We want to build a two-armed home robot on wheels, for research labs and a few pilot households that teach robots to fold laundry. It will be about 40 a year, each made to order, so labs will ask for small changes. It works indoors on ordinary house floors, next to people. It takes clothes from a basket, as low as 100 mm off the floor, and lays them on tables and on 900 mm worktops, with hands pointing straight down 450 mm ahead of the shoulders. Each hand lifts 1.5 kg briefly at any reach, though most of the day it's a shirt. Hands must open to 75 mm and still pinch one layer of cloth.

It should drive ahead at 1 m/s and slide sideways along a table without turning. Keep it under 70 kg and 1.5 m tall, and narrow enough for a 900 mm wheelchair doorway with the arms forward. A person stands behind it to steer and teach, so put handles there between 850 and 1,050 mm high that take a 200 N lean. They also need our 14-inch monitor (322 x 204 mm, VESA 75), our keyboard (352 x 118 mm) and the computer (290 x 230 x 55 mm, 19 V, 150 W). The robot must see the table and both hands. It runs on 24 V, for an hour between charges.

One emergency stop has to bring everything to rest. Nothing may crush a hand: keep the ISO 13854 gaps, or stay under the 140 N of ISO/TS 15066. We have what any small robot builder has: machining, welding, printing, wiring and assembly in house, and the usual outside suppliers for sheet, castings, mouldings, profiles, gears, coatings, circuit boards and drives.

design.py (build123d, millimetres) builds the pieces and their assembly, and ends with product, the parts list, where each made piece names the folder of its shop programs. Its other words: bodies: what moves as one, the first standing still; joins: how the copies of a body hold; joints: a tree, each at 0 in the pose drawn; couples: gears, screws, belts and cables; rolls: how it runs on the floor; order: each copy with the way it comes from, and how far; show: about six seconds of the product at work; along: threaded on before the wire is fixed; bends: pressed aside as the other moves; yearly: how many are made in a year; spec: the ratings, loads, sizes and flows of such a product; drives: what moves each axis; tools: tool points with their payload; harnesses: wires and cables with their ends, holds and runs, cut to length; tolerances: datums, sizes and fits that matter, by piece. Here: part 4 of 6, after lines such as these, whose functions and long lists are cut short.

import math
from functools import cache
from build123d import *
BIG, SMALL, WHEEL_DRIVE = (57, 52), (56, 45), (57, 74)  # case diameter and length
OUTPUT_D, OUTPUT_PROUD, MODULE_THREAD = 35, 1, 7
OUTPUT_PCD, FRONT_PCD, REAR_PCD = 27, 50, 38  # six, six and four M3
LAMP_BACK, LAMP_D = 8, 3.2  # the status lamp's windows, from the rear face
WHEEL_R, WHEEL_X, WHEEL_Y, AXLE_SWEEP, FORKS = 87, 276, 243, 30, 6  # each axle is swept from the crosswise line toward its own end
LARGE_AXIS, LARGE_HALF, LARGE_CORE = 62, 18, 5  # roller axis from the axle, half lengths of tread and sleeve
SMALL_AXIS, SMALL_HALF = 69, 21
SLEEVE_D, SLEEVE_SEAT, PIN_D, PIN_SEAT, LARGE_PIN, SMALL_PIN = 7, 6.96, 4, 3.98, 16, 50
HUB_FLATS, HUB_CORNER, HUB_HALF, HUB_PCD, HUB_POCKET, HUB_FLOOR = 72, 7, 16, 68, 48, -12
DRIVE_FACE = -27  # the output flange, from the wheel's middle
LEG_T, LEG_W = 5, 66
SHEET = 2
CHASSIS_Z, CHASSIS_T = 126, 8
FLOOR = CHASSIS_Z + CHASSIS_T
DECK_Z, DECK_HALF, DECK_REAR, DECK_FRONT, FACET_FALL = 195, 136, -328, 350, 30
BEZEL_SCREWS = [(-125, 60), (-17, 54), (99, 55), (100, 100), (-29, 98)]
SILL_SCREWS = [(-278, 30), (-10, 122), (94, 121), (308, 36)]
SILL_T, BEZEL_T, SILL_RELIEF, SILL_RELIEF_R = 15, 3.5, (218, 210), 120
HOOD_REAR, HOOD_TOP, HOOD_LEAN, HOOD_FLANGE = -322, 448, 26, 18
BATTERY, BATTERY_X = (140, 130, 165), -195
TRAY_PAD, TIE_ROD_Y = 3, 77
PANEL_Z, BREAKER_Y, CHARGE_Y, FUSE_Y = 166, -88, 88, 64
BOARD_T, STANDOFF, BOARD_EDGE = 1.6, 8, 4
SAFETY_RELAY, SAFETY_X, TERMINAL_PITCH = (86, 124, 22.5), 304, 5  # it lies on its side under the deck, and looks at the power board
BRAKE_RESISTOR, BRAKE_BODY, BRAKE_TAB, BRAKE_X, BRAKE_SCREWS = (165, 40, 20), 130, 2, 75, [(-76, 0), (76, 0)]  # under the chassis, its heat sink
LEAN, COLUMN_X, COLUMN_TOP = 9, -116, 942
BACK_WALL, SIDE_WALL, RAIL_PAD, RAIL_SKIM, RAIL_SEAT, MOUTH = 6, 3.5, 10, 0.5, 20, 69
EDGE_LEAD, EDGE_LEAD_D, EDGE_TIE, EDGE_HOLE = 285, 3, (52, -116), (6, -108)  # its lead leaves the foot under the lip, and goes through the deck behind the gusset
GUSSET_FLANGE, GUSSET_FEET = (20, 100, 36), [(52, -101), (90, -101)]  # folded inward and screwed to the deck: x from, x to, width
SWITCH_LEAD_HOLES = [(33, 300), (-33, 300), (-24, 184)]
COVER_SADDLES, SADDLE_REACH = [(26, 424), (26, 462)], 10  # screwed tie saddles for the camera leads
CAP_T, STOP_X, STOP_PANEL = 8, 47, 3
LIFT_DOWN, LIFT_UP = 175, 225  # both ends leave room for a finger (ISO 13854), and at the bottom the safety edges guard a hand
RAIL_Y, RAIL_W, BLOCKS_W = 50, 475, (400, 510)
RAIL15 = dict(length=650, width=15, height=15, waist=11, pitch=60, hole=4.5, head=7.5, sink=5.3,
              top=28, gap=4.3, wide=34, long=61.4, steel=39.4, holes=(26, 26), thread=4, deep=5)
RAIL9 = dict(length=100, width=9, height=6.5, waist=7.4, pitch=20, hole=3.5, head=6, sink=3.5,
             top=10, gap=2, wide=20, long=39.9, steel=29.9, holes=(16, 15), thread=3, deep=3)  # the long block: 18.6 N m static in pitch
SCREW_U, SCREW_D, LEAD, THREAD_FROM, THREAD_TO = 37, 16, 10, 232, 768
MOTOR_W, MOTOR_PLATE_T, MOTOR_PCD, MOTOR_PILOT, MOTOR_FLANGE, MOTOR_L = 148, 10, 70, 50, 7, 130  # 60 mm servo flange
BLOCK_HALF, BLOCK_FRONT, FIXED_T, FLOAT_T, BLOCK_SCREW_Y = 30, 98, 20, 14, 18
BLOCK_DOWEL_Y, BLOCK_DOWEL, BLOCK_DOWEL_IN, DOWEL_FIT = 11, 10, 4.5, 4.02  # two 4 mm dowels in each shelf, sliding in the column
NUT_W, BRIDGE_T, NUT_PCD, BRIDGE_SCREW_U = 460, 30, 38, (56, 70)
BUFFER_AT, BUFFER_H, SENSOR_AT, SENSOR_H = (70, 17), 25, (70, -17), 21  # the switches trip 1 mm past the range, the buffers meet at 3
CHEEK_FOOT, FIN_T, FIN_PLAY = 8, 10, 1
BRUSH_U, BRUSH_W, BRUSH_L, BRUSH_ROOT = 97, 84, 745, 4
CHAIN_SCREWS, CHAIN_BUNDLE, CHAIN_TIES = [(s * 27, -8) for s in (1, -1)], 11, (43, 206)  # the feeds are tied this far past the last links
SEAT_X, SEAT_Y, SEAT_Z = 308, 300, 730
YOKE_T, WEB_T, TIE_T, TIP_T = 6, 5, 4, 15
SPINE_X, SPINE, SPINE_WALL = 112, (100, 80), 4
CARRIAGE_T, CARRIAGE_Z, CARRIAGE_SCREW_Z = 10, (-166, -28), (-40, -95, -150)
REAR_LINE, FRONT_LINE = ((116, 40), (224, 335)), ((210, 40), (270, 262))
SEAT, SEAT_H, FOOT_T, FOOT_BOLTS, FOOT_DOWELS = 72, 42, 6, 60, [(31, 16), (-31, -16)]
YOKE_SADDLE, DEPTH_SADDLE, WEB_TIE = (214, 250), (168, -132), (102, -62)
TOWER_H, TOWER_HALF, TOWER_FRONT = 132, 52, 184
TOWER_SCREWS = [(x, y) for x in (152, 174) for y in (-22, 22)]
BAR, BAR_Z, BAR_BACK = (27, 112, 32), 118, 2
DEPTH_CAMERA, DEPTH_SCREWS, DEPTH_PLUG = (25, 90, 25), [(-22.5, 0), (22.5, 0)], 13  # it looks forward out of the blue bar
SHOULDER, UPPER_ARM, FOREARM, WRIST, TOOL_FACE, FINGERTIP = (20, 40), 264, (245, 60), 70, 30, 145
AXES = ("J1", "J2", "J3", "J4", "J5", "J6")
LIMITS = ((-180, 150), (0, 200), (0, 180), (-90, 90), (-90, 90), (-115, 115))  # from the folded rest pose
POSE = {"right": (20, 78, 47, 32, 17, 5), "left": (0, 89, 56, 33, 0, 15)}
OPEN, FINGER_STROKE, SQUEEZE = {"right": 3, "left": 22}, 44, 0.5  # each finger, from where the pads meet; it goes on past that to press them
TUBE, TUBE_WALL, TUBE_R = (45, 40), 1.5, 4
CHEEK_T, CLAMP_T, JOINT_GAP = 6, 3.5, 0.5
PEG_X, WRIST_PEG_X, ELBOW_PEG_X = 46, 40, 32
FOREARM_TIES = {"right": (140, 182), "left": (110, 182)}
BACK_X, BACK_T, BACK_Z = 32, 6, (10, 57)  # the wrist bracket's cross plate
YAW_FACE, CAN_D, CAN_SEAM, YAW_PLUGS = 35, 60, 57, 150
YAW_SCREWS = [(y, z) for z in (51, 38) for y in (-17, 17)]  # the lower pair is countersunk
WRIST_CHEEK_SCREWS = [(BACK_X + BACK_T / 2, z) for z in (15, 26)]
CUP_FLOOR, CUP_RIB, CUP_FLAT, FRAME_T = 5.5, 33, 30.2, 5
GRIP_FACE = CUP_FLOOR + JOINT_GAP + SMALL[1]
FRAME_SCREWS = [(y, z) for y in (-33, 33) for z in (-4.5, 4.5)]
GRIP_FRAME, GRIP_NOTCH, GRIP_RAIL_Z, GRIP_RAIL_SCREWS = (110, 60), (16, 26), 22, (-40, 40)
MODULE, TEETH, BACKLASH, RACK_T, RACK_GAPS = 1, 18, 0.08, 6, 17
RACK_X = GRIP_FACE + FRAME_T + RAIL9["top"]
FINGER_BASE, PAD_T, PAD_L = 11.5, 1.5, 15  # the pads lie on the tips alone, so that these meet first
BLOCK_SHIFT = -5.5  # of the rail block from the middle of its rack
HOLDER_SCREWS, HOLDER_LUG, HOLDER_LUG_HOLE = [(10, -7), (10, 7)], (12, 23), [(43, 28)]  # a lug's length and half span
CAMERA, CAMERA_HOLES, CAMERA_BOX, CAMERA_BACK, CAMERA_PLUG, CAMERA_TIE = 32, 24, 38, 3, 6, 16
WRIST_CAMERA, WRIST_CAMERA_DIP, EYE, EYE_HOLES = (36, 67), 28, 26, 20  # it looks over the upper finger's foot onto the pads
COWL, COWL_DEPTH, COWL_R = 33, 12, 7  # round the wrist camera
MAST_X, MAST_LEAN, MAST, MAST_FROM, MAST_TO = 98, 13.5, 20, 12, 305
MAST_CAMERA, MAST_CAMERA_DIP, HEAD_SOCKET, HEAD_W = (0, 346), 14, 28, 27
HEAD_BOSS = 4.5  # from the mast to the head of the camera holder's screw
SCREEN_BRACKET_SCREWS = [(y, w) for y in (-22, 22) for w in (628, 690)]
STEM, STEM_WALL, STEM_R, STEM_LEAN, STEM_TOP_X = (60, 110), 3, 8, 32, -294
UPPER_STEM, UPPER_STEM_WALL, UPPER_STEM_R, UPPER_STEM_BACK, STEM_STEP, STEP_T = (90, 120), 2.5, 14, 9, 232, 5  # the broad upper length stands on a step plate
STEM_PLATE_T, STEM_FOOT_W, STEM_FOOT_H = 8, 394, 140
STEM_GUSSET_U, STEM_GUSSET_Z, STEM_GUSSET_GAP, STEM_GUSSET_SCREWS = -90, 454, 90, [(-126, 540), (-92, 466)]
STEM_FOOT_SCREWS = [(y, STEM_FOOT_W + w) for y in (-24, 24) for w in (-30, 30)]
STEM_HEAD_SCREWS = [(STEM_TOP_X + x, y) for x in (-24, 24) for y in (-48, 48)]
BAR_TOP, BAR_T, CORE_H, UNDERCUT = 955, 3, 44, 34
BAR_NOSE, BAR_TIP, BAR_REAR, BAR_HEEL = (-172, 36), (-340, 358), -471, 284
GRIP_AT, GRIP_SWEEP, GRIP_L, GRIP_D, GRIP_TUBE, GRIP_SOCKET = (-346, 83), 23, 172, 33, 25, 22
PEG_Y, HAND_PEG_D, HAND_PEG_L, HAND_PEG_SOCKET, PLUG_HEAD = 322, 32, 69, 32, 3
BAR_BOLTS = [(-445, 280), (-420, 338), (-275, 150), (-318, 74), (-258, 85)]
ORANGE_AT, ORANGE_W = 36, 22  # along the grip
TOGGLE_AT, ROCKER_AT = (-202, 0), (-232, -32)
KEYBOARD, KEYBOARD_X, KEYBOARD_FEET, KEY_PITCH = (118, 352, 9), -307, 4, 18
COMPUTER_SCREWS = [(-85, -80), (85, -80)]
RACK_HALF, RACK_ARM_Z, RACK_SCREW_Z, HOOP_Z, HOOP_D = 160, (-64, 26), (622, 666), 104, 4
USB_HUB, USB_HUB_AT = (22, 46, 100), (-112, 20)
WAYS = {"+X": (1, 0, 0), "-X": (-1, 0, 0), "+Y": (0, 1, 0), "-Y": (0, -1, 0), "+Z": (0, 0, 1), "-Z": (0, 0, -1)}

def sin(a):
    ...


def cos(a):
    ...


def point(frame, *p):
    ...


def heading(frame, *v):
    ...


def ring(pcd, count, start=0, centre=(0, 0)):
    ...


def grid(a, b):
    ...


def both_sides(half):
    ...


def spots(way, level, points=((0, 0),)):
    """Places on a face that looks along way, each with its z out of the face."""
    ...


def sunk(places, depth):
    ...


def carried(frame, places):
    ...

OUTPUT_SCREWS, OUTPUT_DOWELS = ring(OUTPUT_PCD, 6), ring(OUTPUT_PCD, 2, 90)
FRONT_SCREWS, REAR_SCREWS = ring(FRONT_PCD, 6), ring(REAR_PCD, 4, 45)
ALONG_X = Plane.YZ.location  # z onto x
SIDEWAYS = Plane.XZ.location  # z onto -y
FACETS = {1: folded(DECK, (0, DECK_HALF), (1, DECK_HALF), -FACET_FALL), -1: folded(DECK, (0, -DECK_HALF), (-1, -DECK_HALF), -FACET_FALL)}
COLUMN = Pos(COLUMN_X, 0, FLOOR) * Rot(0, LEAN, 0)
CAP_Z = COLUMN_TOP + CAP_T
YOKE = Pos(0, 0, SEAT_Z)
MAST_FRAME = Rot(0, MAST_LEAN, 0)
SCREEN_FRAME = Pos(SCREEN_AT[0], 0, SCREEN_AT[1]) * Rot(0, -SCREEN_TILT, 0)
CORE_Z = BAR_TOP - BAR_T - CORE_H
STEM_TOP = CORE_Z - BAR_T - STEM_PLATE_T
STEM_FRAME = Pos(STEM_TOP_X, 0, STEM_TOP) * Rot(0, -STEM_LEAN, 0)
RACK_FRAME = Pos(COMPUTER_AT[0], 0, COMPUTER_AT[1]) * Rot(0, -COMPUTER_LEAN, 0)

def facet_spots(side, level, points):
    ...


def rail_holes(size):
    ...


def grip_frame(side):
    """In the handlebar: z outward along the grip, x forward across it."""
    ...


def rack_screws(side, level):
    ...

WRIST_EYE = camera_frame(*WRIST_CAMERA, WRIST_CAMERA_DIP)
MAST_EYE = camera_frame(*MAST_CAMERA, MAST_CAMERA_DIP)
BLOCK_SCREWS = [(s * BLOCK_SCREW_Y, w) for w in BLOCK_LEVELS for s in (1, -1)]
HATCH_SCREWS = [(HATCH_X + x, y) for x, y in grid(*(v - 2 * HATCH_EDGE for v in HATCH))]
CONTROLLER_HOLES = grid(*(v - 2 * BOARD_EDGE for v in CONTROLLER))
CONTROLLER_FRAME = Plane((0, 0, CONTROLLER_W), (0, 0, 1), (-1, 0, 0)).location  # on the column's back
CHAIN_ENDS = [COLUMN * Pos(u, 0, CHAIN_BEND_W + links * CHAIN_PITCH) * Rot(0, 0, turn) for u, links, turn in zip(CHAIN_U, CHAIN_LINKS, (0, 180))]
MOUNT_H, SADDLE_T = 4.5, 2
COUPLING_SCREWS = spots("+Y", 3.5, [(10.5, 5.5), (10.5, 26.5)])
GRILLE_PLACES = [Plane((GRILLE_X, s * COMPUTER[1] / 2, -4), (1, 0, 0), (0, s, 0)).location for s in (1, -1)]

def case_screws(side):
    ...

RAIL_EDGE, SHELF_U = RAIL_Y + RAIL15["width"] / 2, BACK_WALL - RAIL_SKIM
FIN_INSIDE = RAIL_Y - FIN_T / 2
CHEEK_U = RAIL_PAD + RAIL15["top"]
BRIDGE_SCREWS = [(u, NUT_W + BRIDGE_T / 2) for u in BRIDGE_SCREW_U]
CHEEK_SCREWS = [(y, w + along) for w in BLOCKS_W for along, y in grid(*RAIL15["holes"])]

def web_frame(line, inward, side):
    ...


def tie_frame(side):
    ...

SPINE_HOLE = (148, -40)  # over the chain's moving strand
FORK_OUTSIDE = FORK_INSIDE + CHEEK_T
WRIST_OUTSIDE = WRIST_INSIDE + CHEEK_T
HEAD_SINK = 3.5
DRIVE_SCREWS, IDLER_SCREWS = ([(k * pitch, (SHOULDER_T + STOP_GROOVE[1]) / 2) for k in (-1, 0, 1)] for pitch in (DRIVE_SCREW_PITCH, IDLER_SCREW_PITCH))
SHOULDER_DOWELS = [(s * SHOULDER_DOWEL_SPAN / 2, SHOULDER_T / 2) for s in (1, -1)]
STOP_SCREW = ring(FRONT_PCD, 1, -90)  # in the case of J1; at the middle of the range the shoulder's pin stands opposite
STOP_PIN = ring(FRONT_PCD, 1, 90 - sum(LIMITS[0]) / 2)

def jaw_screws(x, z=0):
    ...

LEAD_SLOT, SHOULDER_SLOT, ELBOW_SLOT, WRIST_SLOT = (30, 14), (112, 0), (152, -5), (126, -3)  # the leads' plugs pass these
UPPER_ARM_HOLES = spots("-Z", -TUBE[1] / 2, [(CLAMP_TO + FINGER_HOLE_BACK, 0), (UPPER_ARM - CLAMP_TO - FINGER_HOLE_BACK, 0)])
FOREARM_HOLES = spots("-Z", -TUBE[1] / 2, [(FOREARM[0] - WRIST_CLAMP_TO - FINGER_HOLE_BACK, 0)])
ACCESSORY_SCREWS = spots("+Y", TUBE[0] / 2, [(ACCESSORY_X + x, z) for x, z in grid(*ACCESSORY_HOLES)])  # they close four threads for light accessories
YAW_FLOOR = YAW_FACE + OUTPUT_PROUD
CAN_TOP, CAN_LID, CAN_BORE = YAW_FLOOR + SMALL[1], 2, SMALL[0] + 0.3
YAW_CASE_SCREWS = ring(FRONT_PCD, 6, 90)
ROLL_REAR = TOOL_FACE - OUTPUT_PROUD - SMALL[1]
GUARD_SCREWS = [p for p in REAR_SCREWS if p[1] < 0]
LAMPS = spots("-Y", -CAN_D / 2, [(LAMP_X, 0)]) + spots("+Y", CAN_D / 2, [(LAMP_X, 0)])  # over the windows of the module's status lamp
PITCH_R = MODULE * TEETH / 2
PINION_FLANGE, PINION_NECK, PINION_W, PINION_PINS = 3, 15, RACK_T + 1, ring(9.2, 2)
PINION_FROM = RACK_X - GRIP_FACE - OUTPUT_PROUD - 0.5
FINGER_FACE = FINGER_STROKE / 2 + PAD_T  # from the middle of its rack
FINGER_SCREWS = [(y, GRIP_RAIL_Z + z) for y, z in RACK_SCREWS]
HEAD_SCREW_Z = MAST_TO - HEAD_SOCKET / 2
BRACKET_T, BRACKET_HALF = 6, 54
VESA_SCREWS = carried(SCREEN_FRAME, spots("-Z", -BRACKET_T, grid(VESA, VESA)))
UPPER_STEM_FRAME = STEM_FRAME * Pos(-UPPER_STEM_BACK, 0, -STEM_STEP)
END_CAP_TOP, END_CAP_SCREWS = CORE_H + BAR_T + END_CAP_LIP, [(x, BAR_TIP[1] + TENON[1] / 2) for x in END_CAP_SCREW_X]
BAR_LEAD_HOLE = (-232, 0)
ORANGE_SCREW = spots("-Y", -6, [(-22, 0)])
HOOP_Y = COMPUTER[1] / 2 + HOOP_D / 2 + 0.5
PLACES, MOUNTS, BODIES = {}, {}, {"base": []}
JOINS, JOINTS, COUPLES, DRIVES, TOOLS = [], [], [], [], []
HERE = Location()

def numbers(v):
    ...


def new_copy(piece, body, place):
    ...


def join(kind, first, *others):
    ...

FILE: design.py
def joint(name, on, frame, kind="hinge", moves=None, **more):
    """A joint along the frame's z."""
    JOINTS.append({"name": name, "type": kind, "on": on, "moves": moves or name, "at": numbers(frame.position), "axis": numbers(heading(frame, 0, 0, 1)), **more})


class Bench:
    """A sub-assembly. Places and ways are given in its present frame, and copies belong to its present body."""

    def __init__(self, name, frame=HERE, body="base"):
        self.name, self.frame, self.body, self.steps = name, frame, body, []

    def step(self, names, way, travel, **more):
        way = heading(self.frame, *WAYS[way]) if isinstance(way, str) else way
        self.steps.append({"put": names, "from": numbers(way), "travel": travel, **more} if self.steps else {"put": names})
        return names

    def put(self, piece, place=HERE, way="+Z", travel=60, body=None, **more):
        return self.many(piece, [place], way, travel, body, **more)[0]

    def many(self, piece, places, way="+Z", travel=60, body=None, **more):
        return self.step([new_copy(piece, body or self.body, self.frame * p) for p in places], way, travel, **more)

    def along(self, piece, place, travel=60):
        """It comes in along its own z."""
        return self.put(piece, place, heading(self.frame * place, 0, 0, math.copysign(1, travel)), abs(travel))

    def unit(self, parts, way="+Z", travel=80):
        """The parts of one bought unit, each with its body and its place in the product."""
        return self.step([new_copy(*part) for part in parts], way, travel)

    def screw(self, size, places, reach=12, **more):
        kind, thread = size.split()
        return self.many(f"{kind} screw {thread}", places, heading(self.frame * places[0], 0, 0, 1), float(thread.split("x")[1]) + reach, **more)

    def take(self, group, way, travel):
        self.steps.append({"group": group.name, "steps": group.steps})
        self.step(["@" + group.name], way, travel)

    def by_way_of(self, *moves):
        """The last step takes several moves, given from its place outward."""
        self.steps[-1] = {"put": self.steps[-1]["put"], "path": [numbers(move) for move in moves]}

    def mount(self, name, on, place, along):
        """Sticks on a tie mount, for a cable that runs along that way."""
        normal = heading(place, 0, 0, 1)
        place = Plane(place.position, WAYS[along] if isinstance(along, str) else along, normal).location
        join("glue", on, copy := self.along("Tie mount", place, 25))
        MOUNTS[name] = copy, self.frame * place

    def saddle(self, name, place, along):
        """Screws on a tie saddle, for a cable that hangs or is pulled."""
        place = Plane(place.position, along, heading(place, 0, 0, 1)).location
        MOUNTS[name] = self.along("Tie saddle", place, 25), self.frame * place * Pos(0, SADDLE_REACH, 0)
        self.screw("Black M4x8", sunk([place], -SADDLE_T))


def build_wheel(name, frame):
    bench = Bench(name, frame)
    bench.put("Wheel leg")
    face = frame * Pos(0, 0, DRIVE_FACE)
    inward = Rot(0, 0, 180 if frame.position.X * frame.position.Y > 0 else 0)
    drive = bench.unit([("Wheel drive case", "base", face * inward), ("Wheel drive output", name, face)], "-Z")
    bench.screw("Countersunk M3x10", spots("+Z", DRIVE_FACE - OUTPUT_PROUD + LEG_T, FRONT_SCREWS))
    joint(name, "base", face)
    DRIVES.append({"joint": name, "by": drive, "rated": 5, "peak": 15, "speed": 700})
    bench.body = name
    bench.put("Inner hub")
    bench.screw("Cap M3x20", spots("+Z", HUB_FLOOR, OUTPUT_SCREWS))

    def roller(size, k, place):
        group = Bench(f"{name} {size.lower()} roller {k + 1}", frame * place)
        group.body = group.name
        if size == "Large":
            join("overmould", core := group.put("Roller core"), group.put("Large roller"))
            join("press", core, group.put("Large sleeve"))
        else:
            join("glue", group.put("Small sleeve"), group.put("Small roller"))
        joint(group.name, name, frame * place)
        return group

    # Each half of the ring is pressed together link by link along its pins. Opposite pins are parallel, so one straight push closes the ring.
    halves = [Bench(f"{name} {part}", frame, name) for part in ("ring", "half ring")]
    forks, pins, ways = [], [], []
    for k in range(FORKS):
        half, turn = halves[2 * k // FORKS], Rot(0, 0, 360 * k / FORKS)
        axle = Pos(SMALL_AXIS, 0, 0) * SIDEWAYS
        group = Bench(f"{name} fork {k + 1}", frame * turn, name)
        forks.append(group.put("Roller fork"))
        group.take(roller("Small", k, turn * axle), "+X", 30)
        join("press", forks[-1], group.along("Small roller pin", axle * Pos(0, 0, -SMALL_PIN / 2)))
        half.take(group, ways[-1] if ways else "+Z", 30)
        axle = turn * Rot(0, 0, 180 / FORKS) * Pos(LARGE_AXIS, 0, 0) * SIDEWAYS
        ways.append(heading(frame * axle, 0, 0, -1))
        pins.append(half.put("Large roller pin", axle * Pos(0, 0, -LARGE_PIN / 2), ways[-1], 30))
        half.take(roller("Large", k, axle), ways[-1], 50)
    for k, fork in enumerate(forks):
        join("press", fork, pins[k - 1], pins[k])
    halves[0].take(halves[1], ways[FORKS // 2 - 1], 40)
    bench.take(halves[0], "+Z", 40)
    bench.put("Outer hub")
    bench.screw("Button M4x30", spots("+Z", HUB_HALF, ring(HUB_PCD, FORKS)))
    return bench


SCREW_AXIS, COUPLING_AT = COLUMN * Pos(SCREW_U, 0, 0), Pos(0, 0, MOTOR_W + 14) * Rot(0, 0, -90)

def fit_shelf(bench, piece, w, thickness, way):
    block = bench.put(piece, Pos(0, 0, w), way)
    dowels = spots("-X", SHELF_U - SCREW_U + BLOCK_DOWEL_IN, [(s * BLOCK_DOWEL_Y, w + thickness / 2) for s in (1, -1)])
    join("press", block, *bench.many("Block dowel", dowels, "-X", 20))
    return block


def fit_lift_motor(bench):
    """Once the screw's blocks and the motor plate are bolted, the motor comes up from the column's open foot into the coupling."""
    plate = Bench("motor plate", SCREW_AXIS)
    fit_shelf(plate, "Motor plate", MOTOR_W, MOTOR_PLATE_T, "+Z")
    bench.take(plate, "+X", 120)
    bench.screw("Button M5x12", spots("-X", 0, BLOCK_SCREWS))
    bench.frame, flange = SCREW_AXIS, SCREW_AXIS * Pos(0, 0, MOTOR_W)
    drive = bench.unit([("Lift motor", "base", flange), ("Lift motor shaft", "lift screw", flange)], "-Z", 200)
    bench.screw("Cap M5x16", spots("-Z", MOTOR_W - MOTOR_FLANGE, ring(MOTOR_PCD, 4, 45)))
    bench.screw("Cap M3x12", carried(COUPLING_AT, COUPLING_SCREWS[:1]), body="lift screw")
    join("clamp", "Coupling-1", drive[1])
    DRIVES.append({"joint": "lift", "by": drive, "rated": 300, "peak": 600, "speed": 100, "brake": True})
    bench.frame = COLUMN


def build_ball_screw():
    bench = Bench("ball screw", SCREW_AXIS, "carriage")
    axis, low = bench.frame, THREAD_FROM - FIXED_T
    screw, nut = bench.unit([("Ball screw", "lift screw", axis * Pos(0, 0, THREAD_FROM)), ("Ball nut", "carriage", axis * Pos(0, 0, NUT_W))])
    bench.put("Nut bridge", Pos(0, 0, NUT_W), travel=260)
    bench.screw("Cap M5x20", spots("-Z", NUT_W - 10, ring(NUT_PCD, 4, 45)))
    for s, way in ((1, "+Y"), (-1, "-Y")):
        bench.put("Carriage cheek", Pos(-SCREW_U, s * RAIL_Y, 0), way)
        bench.screw("Cap M5x20", spots(way, s * (FIN_INSIDE + FIN_T), [(u - SCREW_U, w) for u, w in BRIDGE_SCREWS]))
    bench.body = "base"
    bench.put("Bearing retainer", Pos(0, 0, THREAD_FROM), "-Z")
    pair = [bench.unit([("Screw bearing inner", "lift screw", axis * Pos(0, 0, w)), ("Screw bearing outer", "base", axis * Pos(0, 0, w))], "-Z") for w in (THREAD_FROM - 8, THREAD_FROM - 16)]
    join("press", screw, *[inner for inner, _ in pair])
    join("press", fit_shelf(bench, "Fixed block", low, FIXED_T, "-Z"), *[outer for _, outer in pair])
    bench.screw("Button M4x10", spots("+Z", THREAD_FROM + 3, ring(NUT_PCD, 4, 45)))
    bench.put("Lock nut", Pos(0, 0, THREAD_FROM - 30), "-Z", body="lift screw")
    join("clamp", bench.put("Coupling", COUPLING_AT, "-Z", body="lift screw"), screw)
    bench.screw("Cap M3x12", carried(COUPLING_AT, COUPLING_SCREWS[1:]), body="lift screw")
    inner, _ = bench.unit([("Floating bearing inner", "lift screw", axis * Pos(0, 0, THREAD_TO)), ("Floating bearing outer", "base", axis * Pos(0, 0, THREAD_TO))])
    join("press", screw, inner)
    fit_shelf(bench, "Floating block", THREAD_TO, FLOAT_T, "+Z")
    for way, w in (("+Z", THREAD_FROM), ("-Z", THREAD_TO)):
        bench.along("Buffer", spots(way, w, [(BUFFER_AT[0] - SCREW_U, BUFFER_AT[1])])[0])
        bench.along("Limit switch", sensor := spots(way, w, [(SENSOR_AT[0] - SCREW_U, SENSOR_AT[1])])[0])
        bench.along("Panel nut M8", sensor * Pos(0, 0, 4), 30)  # locks the switch's setting
    joint("lift", "base", axis * Pos(0, 0, NUT_W), "slide", "carriage", range=[-LIFT_DOWN, LIFT_UP])
    joint("lift screw", "base", axis * Pos(0, 0, THREAD_FROM - 8))
    COUPLES.append({"follows": "lift screw", "drive": "lift", "ratio": -360 / LEAD, "between": [screw, nut], "unit": True})
    return bench


def build_column():
    bench = Bench("column", COLUMN)
    column = bench.put("Column")
    bench.many("Column grommet", spots("-X", 0, SWITCH_LEAD_HOLES), "-X", 20)
    for s in (1, -1):
        seat = [COLUMN * Plane((RAIL_PAD, s * RAIL_Y, w), (0, 0, 1), (1, 0, 0)).location for w in (RAIL_W, *BLOCKS_W)]
        _, *blocks = bench.unit([("Lift rail", "base", seat[0]), ("Lift block", "carriage", seat[1]), ("Lift block", "carriage", seat[2])], "+X", 110)
        holes = [(s * RAIL_Y, RAIL_W + w) for w in rail_holes(RAIL15)]
        hidden = [p for p in holes if any(abs(p[1] - w) < 36 for w in BLOCKS_W)]
        floor = RAIL_PAD + RAIL15["height"] - RAIL15["sink"]
        bench.screw("Cap M4x16", spots("+X", floor, [p for p in holes if p not in hidden]))
        bench.screw("Cap M4x16", spots("+X", floor, hidden), aside={block: numbers(heading(COLUMN, 0, 0, -LIFT_DOWN)) for block in blocks})
    stem = Bench("stem")  # TIG welded with 5356 and anodised; then the rivet nuts are set
    join("weld", tube := stem.put("Stem", STEM_FRAME), step := stem.along("Stem step", UPPER_STEM_FRAME),
         stem.along("Stem foot", COLUMN * Pos(-STEM_PLATE_T, 0, STEM_FOOT_W) * ALONG_X))
    join("weld", upper := stem.along("Upper stem", UPPER_STEM_FRAME), step, stem.put("Stem head", Pos(STEM_TOP_X, 0, STEM_TOP)))
    for s, way in ((1, "+Y"), (-1, "-Y")):
        join("weld", stem.put("Stem gusset", Pos(0, s * (STEM_GUSSET_GAP + STEM_WALL) / 2, 0), way), tube, "Stem foot-1")
    stem.many("Gusset spacer", spots("+Y", 0, STEM_GUSSET_SCREWS), "-X", 90)
    for s, way in ((1, "+Y"), (-1, "-Y")):
        stem.screw("Button M4x10", spots(way, s * (STEM_GUSSET_GAP / 2 + STEM_WALL), STEM_GUSSET_SCREWS))
    join("stake", tube, *[stem.along("Rivet nut", p, 20) for s in (1, -1) for p in rack_screws(s, STEM[1] / 2)])
    stem.mount("stem left high", upper, STEM_FRAME * spots("+Y", UPPER_STEM[1] / 2, [(8, -130)])[0], heading(STEM_FRAME, 0, 0, 1))
    for name, s, x, z in (("left low", 1, 12, -390), ("right front", -1, 12, -390), ("right rear", -1, -12, -400)):
        stem.mount(f"stem {name}", tube, STEM_FRAME * spots("+Y" if s > 0 else "-Y", s * STEM[1] / 2, [(x, z)])[0], heading(STEM_FRAME, 0, 0, 1))
    bench.take(stem, "-Y", 250)
    bench.screw("Button M6x14", spots("+X", BACK_WALL, STEM_FOOT_SCREWS))
    bench.take(build_ball_screw(), "+X", 120)
    fit_lift_motor(bench)
    bench.screw("Cap M4x12", spots("+X", CHEEK_U + CHEEK_FOOT, [(s * RAIL_Y + y, w) for s in (1, -1) for y, w in CHEEK_SCREWS]), body="carriage")
    for s in (1, -1):
        strip = COLUMN * Pos(BRUSH_U, s * MOUTH, BRUSH_W) * Rot(0, 0, 90 - 90 * s)
        holder, brush = bench.unit([("Brush holder", "base", strip), ("Brush", "base", strip)])
        join("glue", holder, column, brush)
        bench.by_way_of((0, -0.4 * s, 0), heading(COLUMN, 110, 0, 70))
    screen = Bench("screen")
    screen.unit([("Screen", "base", SCREEN_FRAME), ("Screen glass", "base", SCREEN_FRAME)])
    screen.put("Screen bracket", COLUMN, heading(SCREEN_FRAME, 0, 0, -1))
    screen.screw("Button M4x10", VESA_SCREWS)
    bench.take(screen, "-X", 60)
    bench.by_way_of(heading(COLUMN, -20, 0, 0), (0, 0, 250))
    bench.screw("Button M4x12", spots("-X", -BRACKET_T, SCREEN_BRACKET_SCREWS))
    bench.by_way_of(heading(COLUMN, -20, 0, 0), heading(COLUMN, 0, 0, -100), (0, 200, 0))
    fit_board(bench, "Controller board", CONTROLLER_FRAME, CONTROLLER_HOLES)
    return bench


def fit_board(bench, piece, place, holes):
    out = heading(bench.frame * place, 0, 0, 1)
    bench.many("Standoff", carried(place, spots("+Z", 0, holes)), out, 20)
    bench.put(piece, place * Pos(0, 0, STANDOFF), out, 30)
    bench.screw("Cap M3x6", carried(place, spots("+Z", STANDOFF + BOARD_T, holes)))


def build_yoke():
    bench = Bench("yoke", YOKE, "carriage")  # TIG welded, then powder coated
    spine = bench.put("Spine")
    join("weld", spine, bench.put("Carriage plate", Pos(SPINE_X - CARRIAGE_T / 2, 0, 0), "-X"))
    join("weld", spine, bench.put("Tie plate", YOKE.inverse() * CHAIN_ENDS[1] * Pos(CHAIN_BUNDLE / 2, 0, CHAIN_TIES[1]) * ALONG_X, travel=90), bench.put("Chain guard", way="-Z"))
    top = bench.put("Yoke top")
    join("weld", spine, top)
    for s in (1, -1):
        tip = bench.put("Tip block", Pos(SEAT_X, s * SEAT_Y, -YOKE_T - TIP_T / 2) * Rot(90 - 90 * s, 0, 0), "-Z")
        webs = bench.put("Rear web", web_frame(REAR_LINE, 1, s), "-Z", 190), bench.put("Front web", web_frame(FRONT_LINE, -1, s), "-Z", 190)
        join("weld", top, tip, *webs)
        join("weld", spine, *webs)
        join("weld", bench.put("Yoke bottom", tie_frame(s), "-Z"), *webs)
    for s, way in ((1, "+Y"), (-1, "-Y")):
        bench.along("Spine grommet", spots(way, s * SPINE[1] / 2, [SPINE_HOLE])[0], 12)
    bench.put("Tower")
    bench.screw("Tapping 4.2x16", spots("-Z", -YOKE_T, TOWER_SCREWS))
    bench.put("Tower bar", bar := Pos(TOWER_FRONT, 0, BAR_Z), "+X")
    bench.put("Depth camera", bar * Pos(BAR_BACK, 0, 0), "+X")
    bench.screw("Cap M3x12", carried(bar, spots("-X", -7, DEPTH_SCREWS)))
    bench.saddle("depth camera", Pos(*DEPTH_SADDLE), (-1, 0, 0))
    for side, s, web in (("right", -1, "Rear web-2"), ("left", 1, "Rear web-1")):
        inside = web_frame(REAR_LINE, 1, s)
        bench.mount(f"{side} web", web, inside * spots("+Z" if s > 0 else "-Z", s * WEB_T / 2, [WEB_TIE])[0], heading(inside, 1, 0, 0))
        bench.saddle(f"{side} outrigger", Pos(YOKE_SADDLE[0], s * YOKE_SADDLE[1], 0), (s * cos(40), sin(40), 0))
    return bench


def fit_camera(bench, piece, eye, holes, depth):
    camera = bench.along(piece, eye)
    bench.by_way_of(heading(bench.frame * eye, 0, 0, depth + 1), heading(bench.frame * eye, 0, 50, 0))
    bench.screw("Cap M2x8", carried(eye, spots("-Z", -CAMERA_BACK, grid(holes, holes))))
    return camera


MAST_BASE = Pos(MAST_X, 0, CAP_Z)
STOP = Pos(STOP_X, 0, CAP_Z + 1)


def build_cap():
    bench = Bench("cap")
    bench.put("Column cap", Pos(0, 0, COLUMN_TOP))
    bench.put("Stop legend", STOP * Pos(0, 0, -1))
    bench.unit([("Stop body", "base", STOP), ("Stop head", "stop button", STOP)])
    bench.put("Panel nut M22", STOP * Pos(0, 0, -1 - STOP_PANEL), "-Z")
    bench.put("Stop contacts", STOP, "-Z")
    joint("stop button", "base", STOP * Pos(0, 0, 12) * Rot(180, 0, 0), "slide", range=[0, 5], holds_by=["Stop body-1", "Stop head-1"])
    return bench


def build_mast():
    bench = Bench("mast", MAST_BASE * MAST_FRAME)
    bench.put("Mast", Pos(0, 0, MAST_FROM))
    bench.put("Mast foot", MAST_FRAME.inverse(), "-Z")
    bench.screw("Cap M5x16", spots("-Z", MAST_FROM - 5))
    bench.put("Slot nut", Pos(0, 0, HEAD_SCREW_Z) * Rot(0, 0, 90))
    head = bench.put("Mast head")
    bench.mount("mast head", head, spots("-X", -HEAD_W / 2, [(0, MAST_TO - HEAD_SOCKET + 10)])[0], "+Z")
    bench.screw("Button M4x10", spots("+Y", MAST / 2 + HEAD_BOSS, [(0, HEAD_SCREW_Z)]))
    fit_camera(bench, "Camera", MAST_EYE, CAMERA_HOLES, 16)
    return bench


def fit_handlebar(bench):
    bench.frame = Pos(0, 0, CORE_Z)
    bench.put("Handlebar bottom", Pos(0, 0, -BAR_T))
    bench.put("Handlebar grommet", Pos(*BAR_LEAD_HOLE), travel=20)
    bench.screw("Button M6x10", spots("+Z", 0, STEM_HEAD_SCREWS))
    centre = bench.put("Centre core")
    for s, side, way in ((1, "Left", "+Y"), (-1, "Right", "-Y")):
        grip = grip_frame(s)
        out = heading(grip, 0, 0, 1)
        tube = bench.along("Grip tube", grip * Pos(0, 0, -GRIP_SOCKET))
        collar = grip * Pos(0, 0, ORANGE_AT + ORANGE_W / 2) * Rot(90 + 90 * s, 0, 0)
        join("clamp", tube, bench.put("Keyboard clamp", collar, out, 180))
        bench.screw("Tapping 4.2x16", carried(collar, ORANGE_SCREW))
        join("glue", tube, centre, bench.put("Grip", grip, out, 150))
        wing = bench.put(f"{side} wing core", HERE, out)
        socket = spots("-X", BAR_REAR + HAND_PEG_SOCKET, [(s * PEG_Y, CORE_H / 2)])[0]
        join("glue", wing, peg := bench.along("Hand peg", socket))
        join("press", peg, bench.along("Peg plug", socket * Pos(0, 0, HAND_PEG_L + HAND_PEG_SOCKET)))
        bench.put(f"{side} end cap", way=way)
        bench.screw("Tapping 2.9x16", spots("+Z", END_CAP_TOP, [(x, s * y) for x, y in END_CAP_SCREWS]))
    bench.screw("Tapping 4.2x16", spots("-Z", -BAR_T, both_sides(BAR_BOLTS)))
    lid = Bench("handlebar top", Pos(0, 0, BAR_TOP))
    plate = lid.put("Handlebar top", Pos(0, 0, -BAR_T))
    lid.put("Toggle switch", Pos(*TOGGLE_AT), "-Z")
    lid.put("Panel nut M6", Pos(*TOGGLE_AT, 4))
    join("snap", plate, lid.put("Rocker switch", Pos(*ROCKER_AT)))
    bench.take(lid, "+Z", 40)
    bench.screw("Tapping 4.2x16", spots("+Z", CORE_H + BAR_T, both_sides(BAR_BOLTS)))
    desk = Pos(KEYBOARD_X, 0, BAR_TOP + KEYBOARD_FEET)
    keyboard, _ = bench.unit([("Keyboard", "base", desk), ("Keyboard keys", "base", desk)])
    join("glue", keyboard, "Keyboard clamp-1", "Keyboard clamp-2")  # hook-and-loop tape, so that it comes off for its cells
    bench.frame = HERE


def build_rack():
    bench = Bench("computer", RACK_FRAME)
    rack = bench.put("Computer rack")
    join("weld", rack, bench.put("Rack arm", way="+X"))
    bench.unit([("Computer", "base", RACK_FRAME), *[("Computer grille", "base", RACK_FRAME * place) for place in GRILLE_PLACES]], "-X")
    for s in (1, -1):
        bench.screw("Button M4x8", case_screws(s))
    bench.screw("Button M4x8", spots("+X", SHEET, COMPUTER_SCREWS))
    bench.put("Hoop", Pos(0, 0, HOOP_Z), "-X", 80)
    bench.many("Lock nut M4", spots("+X", SHEET, [(s * HOOP_Y, HOOP_Z) for s in (1, -1)]), "+X", 20)
    join("glue", rack, bench.put("USB hub", Pos(SHEET, *USB_HUB_AT), "+X"))  # hook-and-loop tape
    return bench


def arm_frames(side):
    """Seat, shoulder, upper arm, forearm, wrist, yaw and tool."""
    q1, q2, q3, q4, q5, q6 = POSE[side]
    frames = [Pos(SEAT_X, SEAT_Y if side == "left" else -SEAT_Y, SEAT_Z)]
    for step in (Pos(0, 0, FOOT_T + BIG[1] + OUTPUT_PROUD) * Rot(0, 0, q1), Pos(SHOULDER[0], 0, SHOULDER[1]) * Rot(0, q2 - 180, 0),
                 Pos(UPPER_ARM, 0, 0) * Rot(0, 180 - q3, 0), Pos(FOREARM[0], 0, FOREARM[1]) * Rot(0, q4, 0),
                 Pos(WRIST, 0, 0) * Rot(0, 0, q5), Pos(TOOL_FACE, 0, 0) * Rot(q6, 0, 0)):
        frames.append(frames[-1] * step)
    return frames


LINKS = ("shoulder", "upper arm", "forearm", "wrist", "yaw", "gripper")
MODULES, CAMERAS = {}, {}  # each module's case with its place, and each wrist camera


def fit_module(bench, side, axis, case, output, other, way, travel=80):
    """The case goes on the bench's body, the output on the other one."""
    size, rated, peak, speed = ("Large", 9, 27, 180) if axis in AXES[:3] else ("Small", 3, 7, 300 if axis in AXES else 640)
    parts = bench.unit([(f"{size} module case", bench.body, case), (f"{size} module output", f"{side} {other}", output)], way, travel)
    DRIVES.append({"joint": f"{side} {axis}", "by": parts, "rated": rated, "peak": peak, "speed": speed})
    MODULES[side, axis] = parts[0], case


def fit_pitch_module(bench, side, axis, end, other_frame, other):
    """Clamps a module across the end of the bench's tube, with its support bearing."""
    names, module, peg = (("Wrist drive clamp", "Wrist idler clamp"), SMALL, WRIST_PEG_X) if axis == "J4" else (("Drive clamp", "Idler clamp"), BIG, PEG_X)
    outside, face = module[1] / 2 + CLAMP_T, Pos(0, -module[1] / 2 - OUTPUT_PROUD, 0) * SIDEWAYS
    head = Bench(f"{side} {axis} head", bench.frame * end, bench.body)
    head.put(names[0])
    fit_module(head, side, axis, head.frame * face, other_frame * face, other, "+Y")
    head.screw("Countersunk M3x8", spots("-Y", -outside, FRONT_SCREWS))
    bench.take(head, "-Y", 80)  # plugged in front of the tube's mouth, it goes on along the tube, and then sideways onto the pegs
    bench.by_way_of(heading(head.frame, 0, -2.5, 0), heading(head.frame, -60, 0, 0))
    clamp = bench.put(names[1], end, "+Y")
    bench.screw("Countersunk M3x8", carried(end, spots("+Y", outside, REAR_SCREWS)))
    bench.screw("Cap M3x25", carried(end, jaw_screws(peg)))
    seat = bench.frame * end * spots("+Y", outside + JOINT_GAP)[0]
    inner, _ = bench.unit([("Support bearing inner", bench.body, seat), ("Support bearing outer", f"{side} {other}", seat)], "+Y")
    join("press", clamp, inner)


def hub_screws(outside, centre=(0, 0)):
    return spots("-Y", HEAD_SINK - outside, ring(OUTPUT_PCD, 6, 0, centre))


def plugs_down(x):
    return Plane((x, 0, 0), (0, 0, -1), (1, 0, 0)).location


def build_jaws(side, tool):
    bench = Bench(f"{side} jaws", tool, f"{side} gripper")
    block_y, per_degree = OPEN[side] - FINGER_STROKE / 2, math.radians(PITCH_R)
    pinion_place = Pos(GRIP_FACE + OUTPUT_PROUD, 0, 0) * ALONG_X * Rot(0, 0, 90 - block_y / per_degree)
    bench.put("Gripper frame", Pos(GRIP_FACE, 0, 0) * ALONG_X)
    fit_module(bench, side, "grip", tool * plugs_down(GRIP_FACE + OUTPUT_PROUD), tool * pinion_place, "pinion", "-X")
    bench.screw("Countersunk M3x10", spots("+X", GRIP_FACE + FRAME_T, [p for p in YAW_CASE_SCREWS if abs(p[0]) > 1]))
    hub = bench.put("Pinion hub", pinion_place, "+X", body=f"{side} pinion")
    bench.screw("Countersunk M3x8", carried(pinion_place, spots("+Z", PINION_FLANGE, OUTPUT_SCREWS)), body=f"{side} pinion")
    gear = pinion_place * Pos(0, 0, PINION_FROM)
    join("press", hub, *bench.many("Pinion pin", carried(gear, spots("+Z", -5, PINION_PINS)), "+X", body=f"{side} pinion"))
    pinion = bench.put("Pinion", gear, "+X", body=f"{side} pinion")
    bench.screw("Cap M3x12", carried(gear, spots("+Z", PINION_W)), body=f"{side} pinion")
    travel = [-OPEN[side] - SQUEEZE, FINGER_STROKE - OPEN[side]]
    joint(f"{side} grip", bench.body, tool * pinion_place * Rot(180, 0, 0), moves=f"{side} pinion", range=[v / per_degree for v in travel])
    for k in (1, 2):
        rail, body = Rot(180 * (k - 1), 0, 0) * Pos(GRIP_FACE + FRAME_T, 0, GRIP_RAIL_Z) * ALONG_X, f"{side} finger {k}"
        _, block = bench.unit([("Finger rail", bench.body, tool * rail), ("Finger block", body, tool * rail * Pos(block_y + BLOCK_SHIFT, 0, 0))], "+X")
        inner, outer = carried(rail, spots("+Z", RAIL9["height"] - RAIL9["sink"], [(x, 0) for x in GRIP_RAIL_SCREWS]))
        bench.screw("Cap M3x8", [inner], aside={block: numbers(heading(tool * rail, FINGER_STROKE / 2, 0, 0))})
        bench.along("Stop spacer", outer, 20)  # the raised screw head keeps the block on its rail when the drive is off
        bench.screw("Cap M3x10", sunk([outer], -2))
        rack = bench.put("Rack", rail * Pos(block_y, 0, RAIL9["top"]), "+X", body=body)
        joint(body, bench.body, tool * rail * Pos(block_y + BLOCK_SHIFT, 0, 5) * ALONG_X, "slide", range=travel)
        COUPLES.append({"follows": body, "drive": f"{side} grip", "ratio": per_degree, "between": [rack, pinion]})
    return bench


def build_wrist(side, wrist, yaw, tool):
    bench = Bench(f"{side} wrist", wrist * Pos(WRIST, 0, 0), f"{side} wrist")
    bench.put("Yaw housing")
    fit_module(bench, side, "J5", bench.frame * Plane((0, 0, YAW_FACE), (cos(YAW_PLUGS), sin(YAW_PLUGS), 0), (0, 0, -1)).location, yaw * Pos(0, 0, YAW_FACE) * Rot(180, 0, 0), "yaw", "+Z")
    bench.screw("Countersunk M3x8", spots("-Z", YAW_FLOOR - CLAMP_T, YAW_CASE_SCREWS))
    bench.put("Yaw cap", cap := Rot(0, 0, YAW_PLUGS - 90))
    bench.screw("Button M3x8", carried(cap, spots("+Z", CAN_TOP + CAN_LID, REAR_SCREWS)))
    bench.frame = wrist
    bench.put("Wrist bracket", way="-X")
    bench.screw("Cap M3x10", spots("-X", BACK_X, YAW_SCREWS[:2]))
    bench.screw("Countersunk M3x10", spots("-X", BACK_X, YAW_SCREWS[2:]))
    bench.frame, bench.body = yaw, f"{side} yaw"
    bench.put("Roll bracket", way="-Z")
    bench.screw("Countersunk M3x12", spots("-Z", SMALL[0] / 2 + 0.3, OUTPUT_SCREWS))
    roll = Bench(f"{side} roll module", yaw, bench.body)
    fit_module(roll, side, "J6", yaw * plugs_down(TOOL_FACE), tool * ALONG_X, "gripper", "-X")
    join("press", MODULES[side, "J6"][0], roll.along("Light pipe", spots("+Y", SMALL[0] / 2, [(ROLL_REAR + LAMP_BACK, 0)])[0], 10))
    roll.put("Plug guard", way="-X")
    roll.screw("Button M3x8", spots("-X", ROLL_REAR - 3, GUARD_SCREWS))
    bench.take(roll, "-Z", 70)
    bench.by_way_of(heading(yaw, -4, 0, 0), heading(yaw, 0, 0, -70))
    bench.screw("Countersunk M3x8", spots("+X", TOOL_FACE - OUTPUT_PROUD + CLAMP_T, YAW_CASE_SCREWS))
    bench.frame, bench.body = tool, f"{side} gripper"
    cup = bench.put("Gripper cup", way="+X")
    bench.screw("Countersunk M3x10", spots("+X", CUP_FLOOR, OUTPUT_SCREWS))
    join("press", cup, bench.along("Light pipe", LAMPS[0], 10))
    bench.mount(f"{side} cup", cup, spots("-Z", -CUP_FLAT, [(38, 0)])[0], "+X")
    holder = Bench(f"{side} camera", tool, bench.body)
    holder.put("Camera holder")
    CAMERAS[side] = fit_camera(holder, "Wrist camera", WRIST_EYE, EYE_HOLES, COWL_DEPTH)
    bench.take(holder, "+Z", 60)
    bench.screw("Button M3x8", spots("+Z", CUP_RIB + 4, HOLDER_SCREWS))
    bench.take(build_jaws(side, tool), "+X", 70)
    bench.screw("Cap M3x10", spots("+X", GRIP_FACE + FRAME_T, FRAME_SCREWS))
    for k in (1, 2):
        finger = Bench(f"{side} finger {k}", tool * Rot(180 * (k - 1), 0, 0) * Pos(0, OPEN[side] - FINGER_STROKE / 2, 0), f"{side} finger {k}")
        join("glue", finger.put("Finger"), finger.along("Finger pad", Pos(0, FINGER_FACE, 0) * SIDEWAYS))
        bench.frame, bench.body = finger.frame, finger.body
        bench.take(finger, "+X", 90)
        bench.screw("Cap M3x20", spots("+X", RACK_X + RACK_T + FINGER_BASE, FINGER_SCREWS))
    TOOLS.append({"on": cup, "at": numbers(point(tool, FINGERTIP - PAD_L, 0, 0)), "payload_kg": 1.5})
    return bench

def build_arm(side):
    seat, shoulder, upper, fore, wrist, yaw, tool = arm_frames(side)
    pitch = Rot(-90, 0, 0)
    axes = (shoulder, upper * pitch, fore * SIDEWAYS, wrist * pitch, yaw * Pos(0, 0, YAW_FACE), tool * ALONG_X)
    bodies = ["carriage", *[f"{side} {link}" for link in LINKS]]
    for k, name in enumerate(AXES):
        joint(f"{side} {name}", bodies[k], axes[k], moves=bodies[k + 1], range=[limit - POSE[side][k] for limit in LIMITS[k]])

    bench = Bench(f"{side} arm", seat, "carriage")
    block = bench.put("Arm seat")
    join("press", block, *bench.many("Foot dowel", spots("+Z", -7, FOOT_DOWELS)))
    bench.mount(f"{side} seat", block, spots("-Y", -SEAT / 2, [(-22, -32)])[0], "+Z")
    if side == "left":
        bench.mount("left seat spare", block, spots("+Y", SEAT / 2, [(0, -18)])[0], "+Z")
    foot = Bench(f"{side} foot", seat, "carriage")
    foot.put("Arm foot")
    fit_module(foot, side, "J1", Pos(shoulder.position) * Rot(0, 0, -90), shoulder, "shoulder", "+Z")
    foot.screw("Countersunk M3x12", spots("-Z", 0, REAR_SCREWS))
    foot.many("Stop screw", spots("+Z", FOOT_T + BIG[1], STOP_SCREW), travel=20)
    bench.take(foot, "+Z", 30)
    bench.screw("Cap M5x16", spots("+Z", FOOT_T, grid(FOOT_BOLTS, FOOT_BOLTS)))
    bench.frame, bench.body = shoulder, bodies[1]
    base = Bench(bodies[1], shoulder, bodies[1])
    join("press", plate := base.put("Shoulder base"), *base.many("Stop pin", spots("+Z", 0.3 - OUTPUT_PROUD, STOP_PIN), travel=20))
    cheek = base.put("Shoulder drive cheek", way="-Y")
    dowels = base.many("Shoulder dowel", spots("+Y", -FORK_OUTSIDE, SHOULDER_DOWELS), "-Y", 20)
    join("press", plate, *dowels)
    join("press", cheek, *dowels)
    base.screw("Black M4x16", spots("-Y", -FORK_OUTSIDE, DRIVE_SCREWS))
    base.mount(f"{side} shoulder", cheek, spots("-Y", -FORK_OUTSIDE, [(-5, 19)])[0], "+Z")
    bench.take(base, "+Z", 30)
    bench.screw("Cap M3x10", spots("+Z", 5, OUTPUT_SCREWS))

    link = Bench(bodies[2], upper, bodies[2])
    tube = link.put("Upper arm tube")
    link.mount(f"{side} upper arm", tube, spots("-Y", -TUBE[0] / 2, [(78, 0)])[0], "+X")
    if side == "left":
        link.mount("left camera lead", tube, Pos(120, 8, TUBE[1] / 2), "+X")
        link.mount("left upper arm spare", tube, spots("+Y", TUBE[0] / 2, [(70, 0)])[0], "+X")
    else:
        link.mount("right camera lead", tube, spots("-Y", -TUBE[0] / 2, [(146, 0)])[0], (-sin(35), 0, cos(35)))
    link.mount(f"{side} elbow", tube, Pos(184, ELBOW_SLOT[1], TUBE[1] / 2), "+X")
    fit_pitch_module(link, side, "J2", HERE, shoulder * Pos(SHOULDER[0], 0, SHOULDER[1]), "shoulder")
    fit_pitch_module(link, side, "J3", Pos(UPPER_ARM, 0, 0) * Rot(0, 180, 0), fore, "forearm")
    link.many("Blind grommet", UPPER_ARM_HOLES, "-Z", 10)
    bench.take(link, "+Y", 80)
    bench.screw("Cap M3x10", hub_screws(FORK_OUTSIDE, SHOULDER))
    bench.put("Shoulder idler cheek", way="+Y")
    bench.screw("Black M4x12", spots("+Y", FORK_OUTSIDE, IDLER_SCREWS))

    link = Bench(bodies[3], fore * Pos(0, 0, FOREARM[1]), bodies[3])
    tube = link.put("Forearm tube")
    for name, x in zip(("rear", "front"), FOREARM_TIES[side]):
        link.mount(f"{side} forearm {name}", tube, Pos(x, 0, TUBE[1] / 2), "+X")
    link.mount(f"{side} wrist", tube, spots("-Z", -TUBE[1] / 2, [(WRIST_SLOT[0] + 30, WRIST_SLOT[1])])[0], "+X")
    link.screw("Button M3x4", ACCESSORY_SCREWS)
    fit_pitch_module(link, side, "J4", Pos(FOREARM[0], 0, 0) * Rot(0, 180, 0), wrist, "wrist")
    link.many("Blind grommet", FOREARM_HOLES, "-Z", 10)
    bench.frame, bench.body = fore, bodies[3]
    bench.put("Elbow drive cheek", way="-Y")
    bench.screw("Cap M3x10", hub_screws(FORK_OUTSIDE))
    bench.take(link, "+Y", 80)
    bench.put("Elbow idler cheek", way="+Y")
    bench.screw("Cap M3x25", jaw_screws(ELBOW_PEG_X, FOREARM[1]))

    bench.frame, bench.body = wrist, bodies[4]
    bench.take(build_wrist(side, wrist, yaw, tool), "-Y", 80)
    bench.screw("Cap M3x10", hub_screws(WRIST_OUTSIDE))
    cheek = bench.put("Wrist cheek", way="+Y")
    bench.screw("Cap M3x12", spots("+Y", WRIST_OUTSIDE, WRIST_CHEEK_SCREWS))
    bench.mount(f"{side} wrist cheek", cheek, spots("+Y", WRIST_OUTSIDE, [(27, 2)])[0], "+Z")
    return bench


def build_deck():
    bench = Bench("deck")
    join("press", bench.put("Deck"), *bench.many("Clinch nut", spots("-Z", DECK_Z - SHEET, HATCH_SCREWS + both_sides(GUSSET_FEET)), "-Z", 8))
    bench.many("Cover grommet", spots("+Z", DECK_Z, both_sides([EDGE_HOLE])), travel=20)
    for s, side in ((1, "Left"), (-1, "Right")):
        facet, over, out = FACETS[s].location, Rot(0, 90 - 90 * s, 0), FACETS[s].z_dir
        bench.put("Sill", facet * Pos(0, 0, -SILL_T / 2) * over, -out, 40)
        bench.screw("Button M4x12", facet_spots(s, SHEET, SILL_SCREWS))
        bench.put("Pane", facet * Pos(0, 0, 1.5 * SHEET) * over, out)
        bench.put(f"{side} bezel", facet * Pos(0, 0, SHEET), out)
        bench.screw("Button M3x16", facet_spots(s, SHEET + BEZEL_T, BEZEL_SCREWS))
    return bench


def fit_panel_unit(bench, piece, thread, place):
    bench.along(piece, place)
    bench.along(f"Panel nut M{thread}", place * Pos(0, 0, -SHEET), -60)


BREAKER, CHARGE_SOCKET, CHARGE_FUSE = spots("-X", HOOD_REAR - 1, [(y, PANEL_Z) for y in (BREAKER_Y, CHARGE_Y, FUSE_Y)])
BATTERY_FRAME = Pos(BATTERY_X, 0, FLOOR + SHEET + TRAY_PAD)
SAFETY_FRAME, BRAKE_FRAME = Pos(SAFETY_X, 0, FLOOR), Pos(BRAKE_X, 0, CHASSIS_Z)
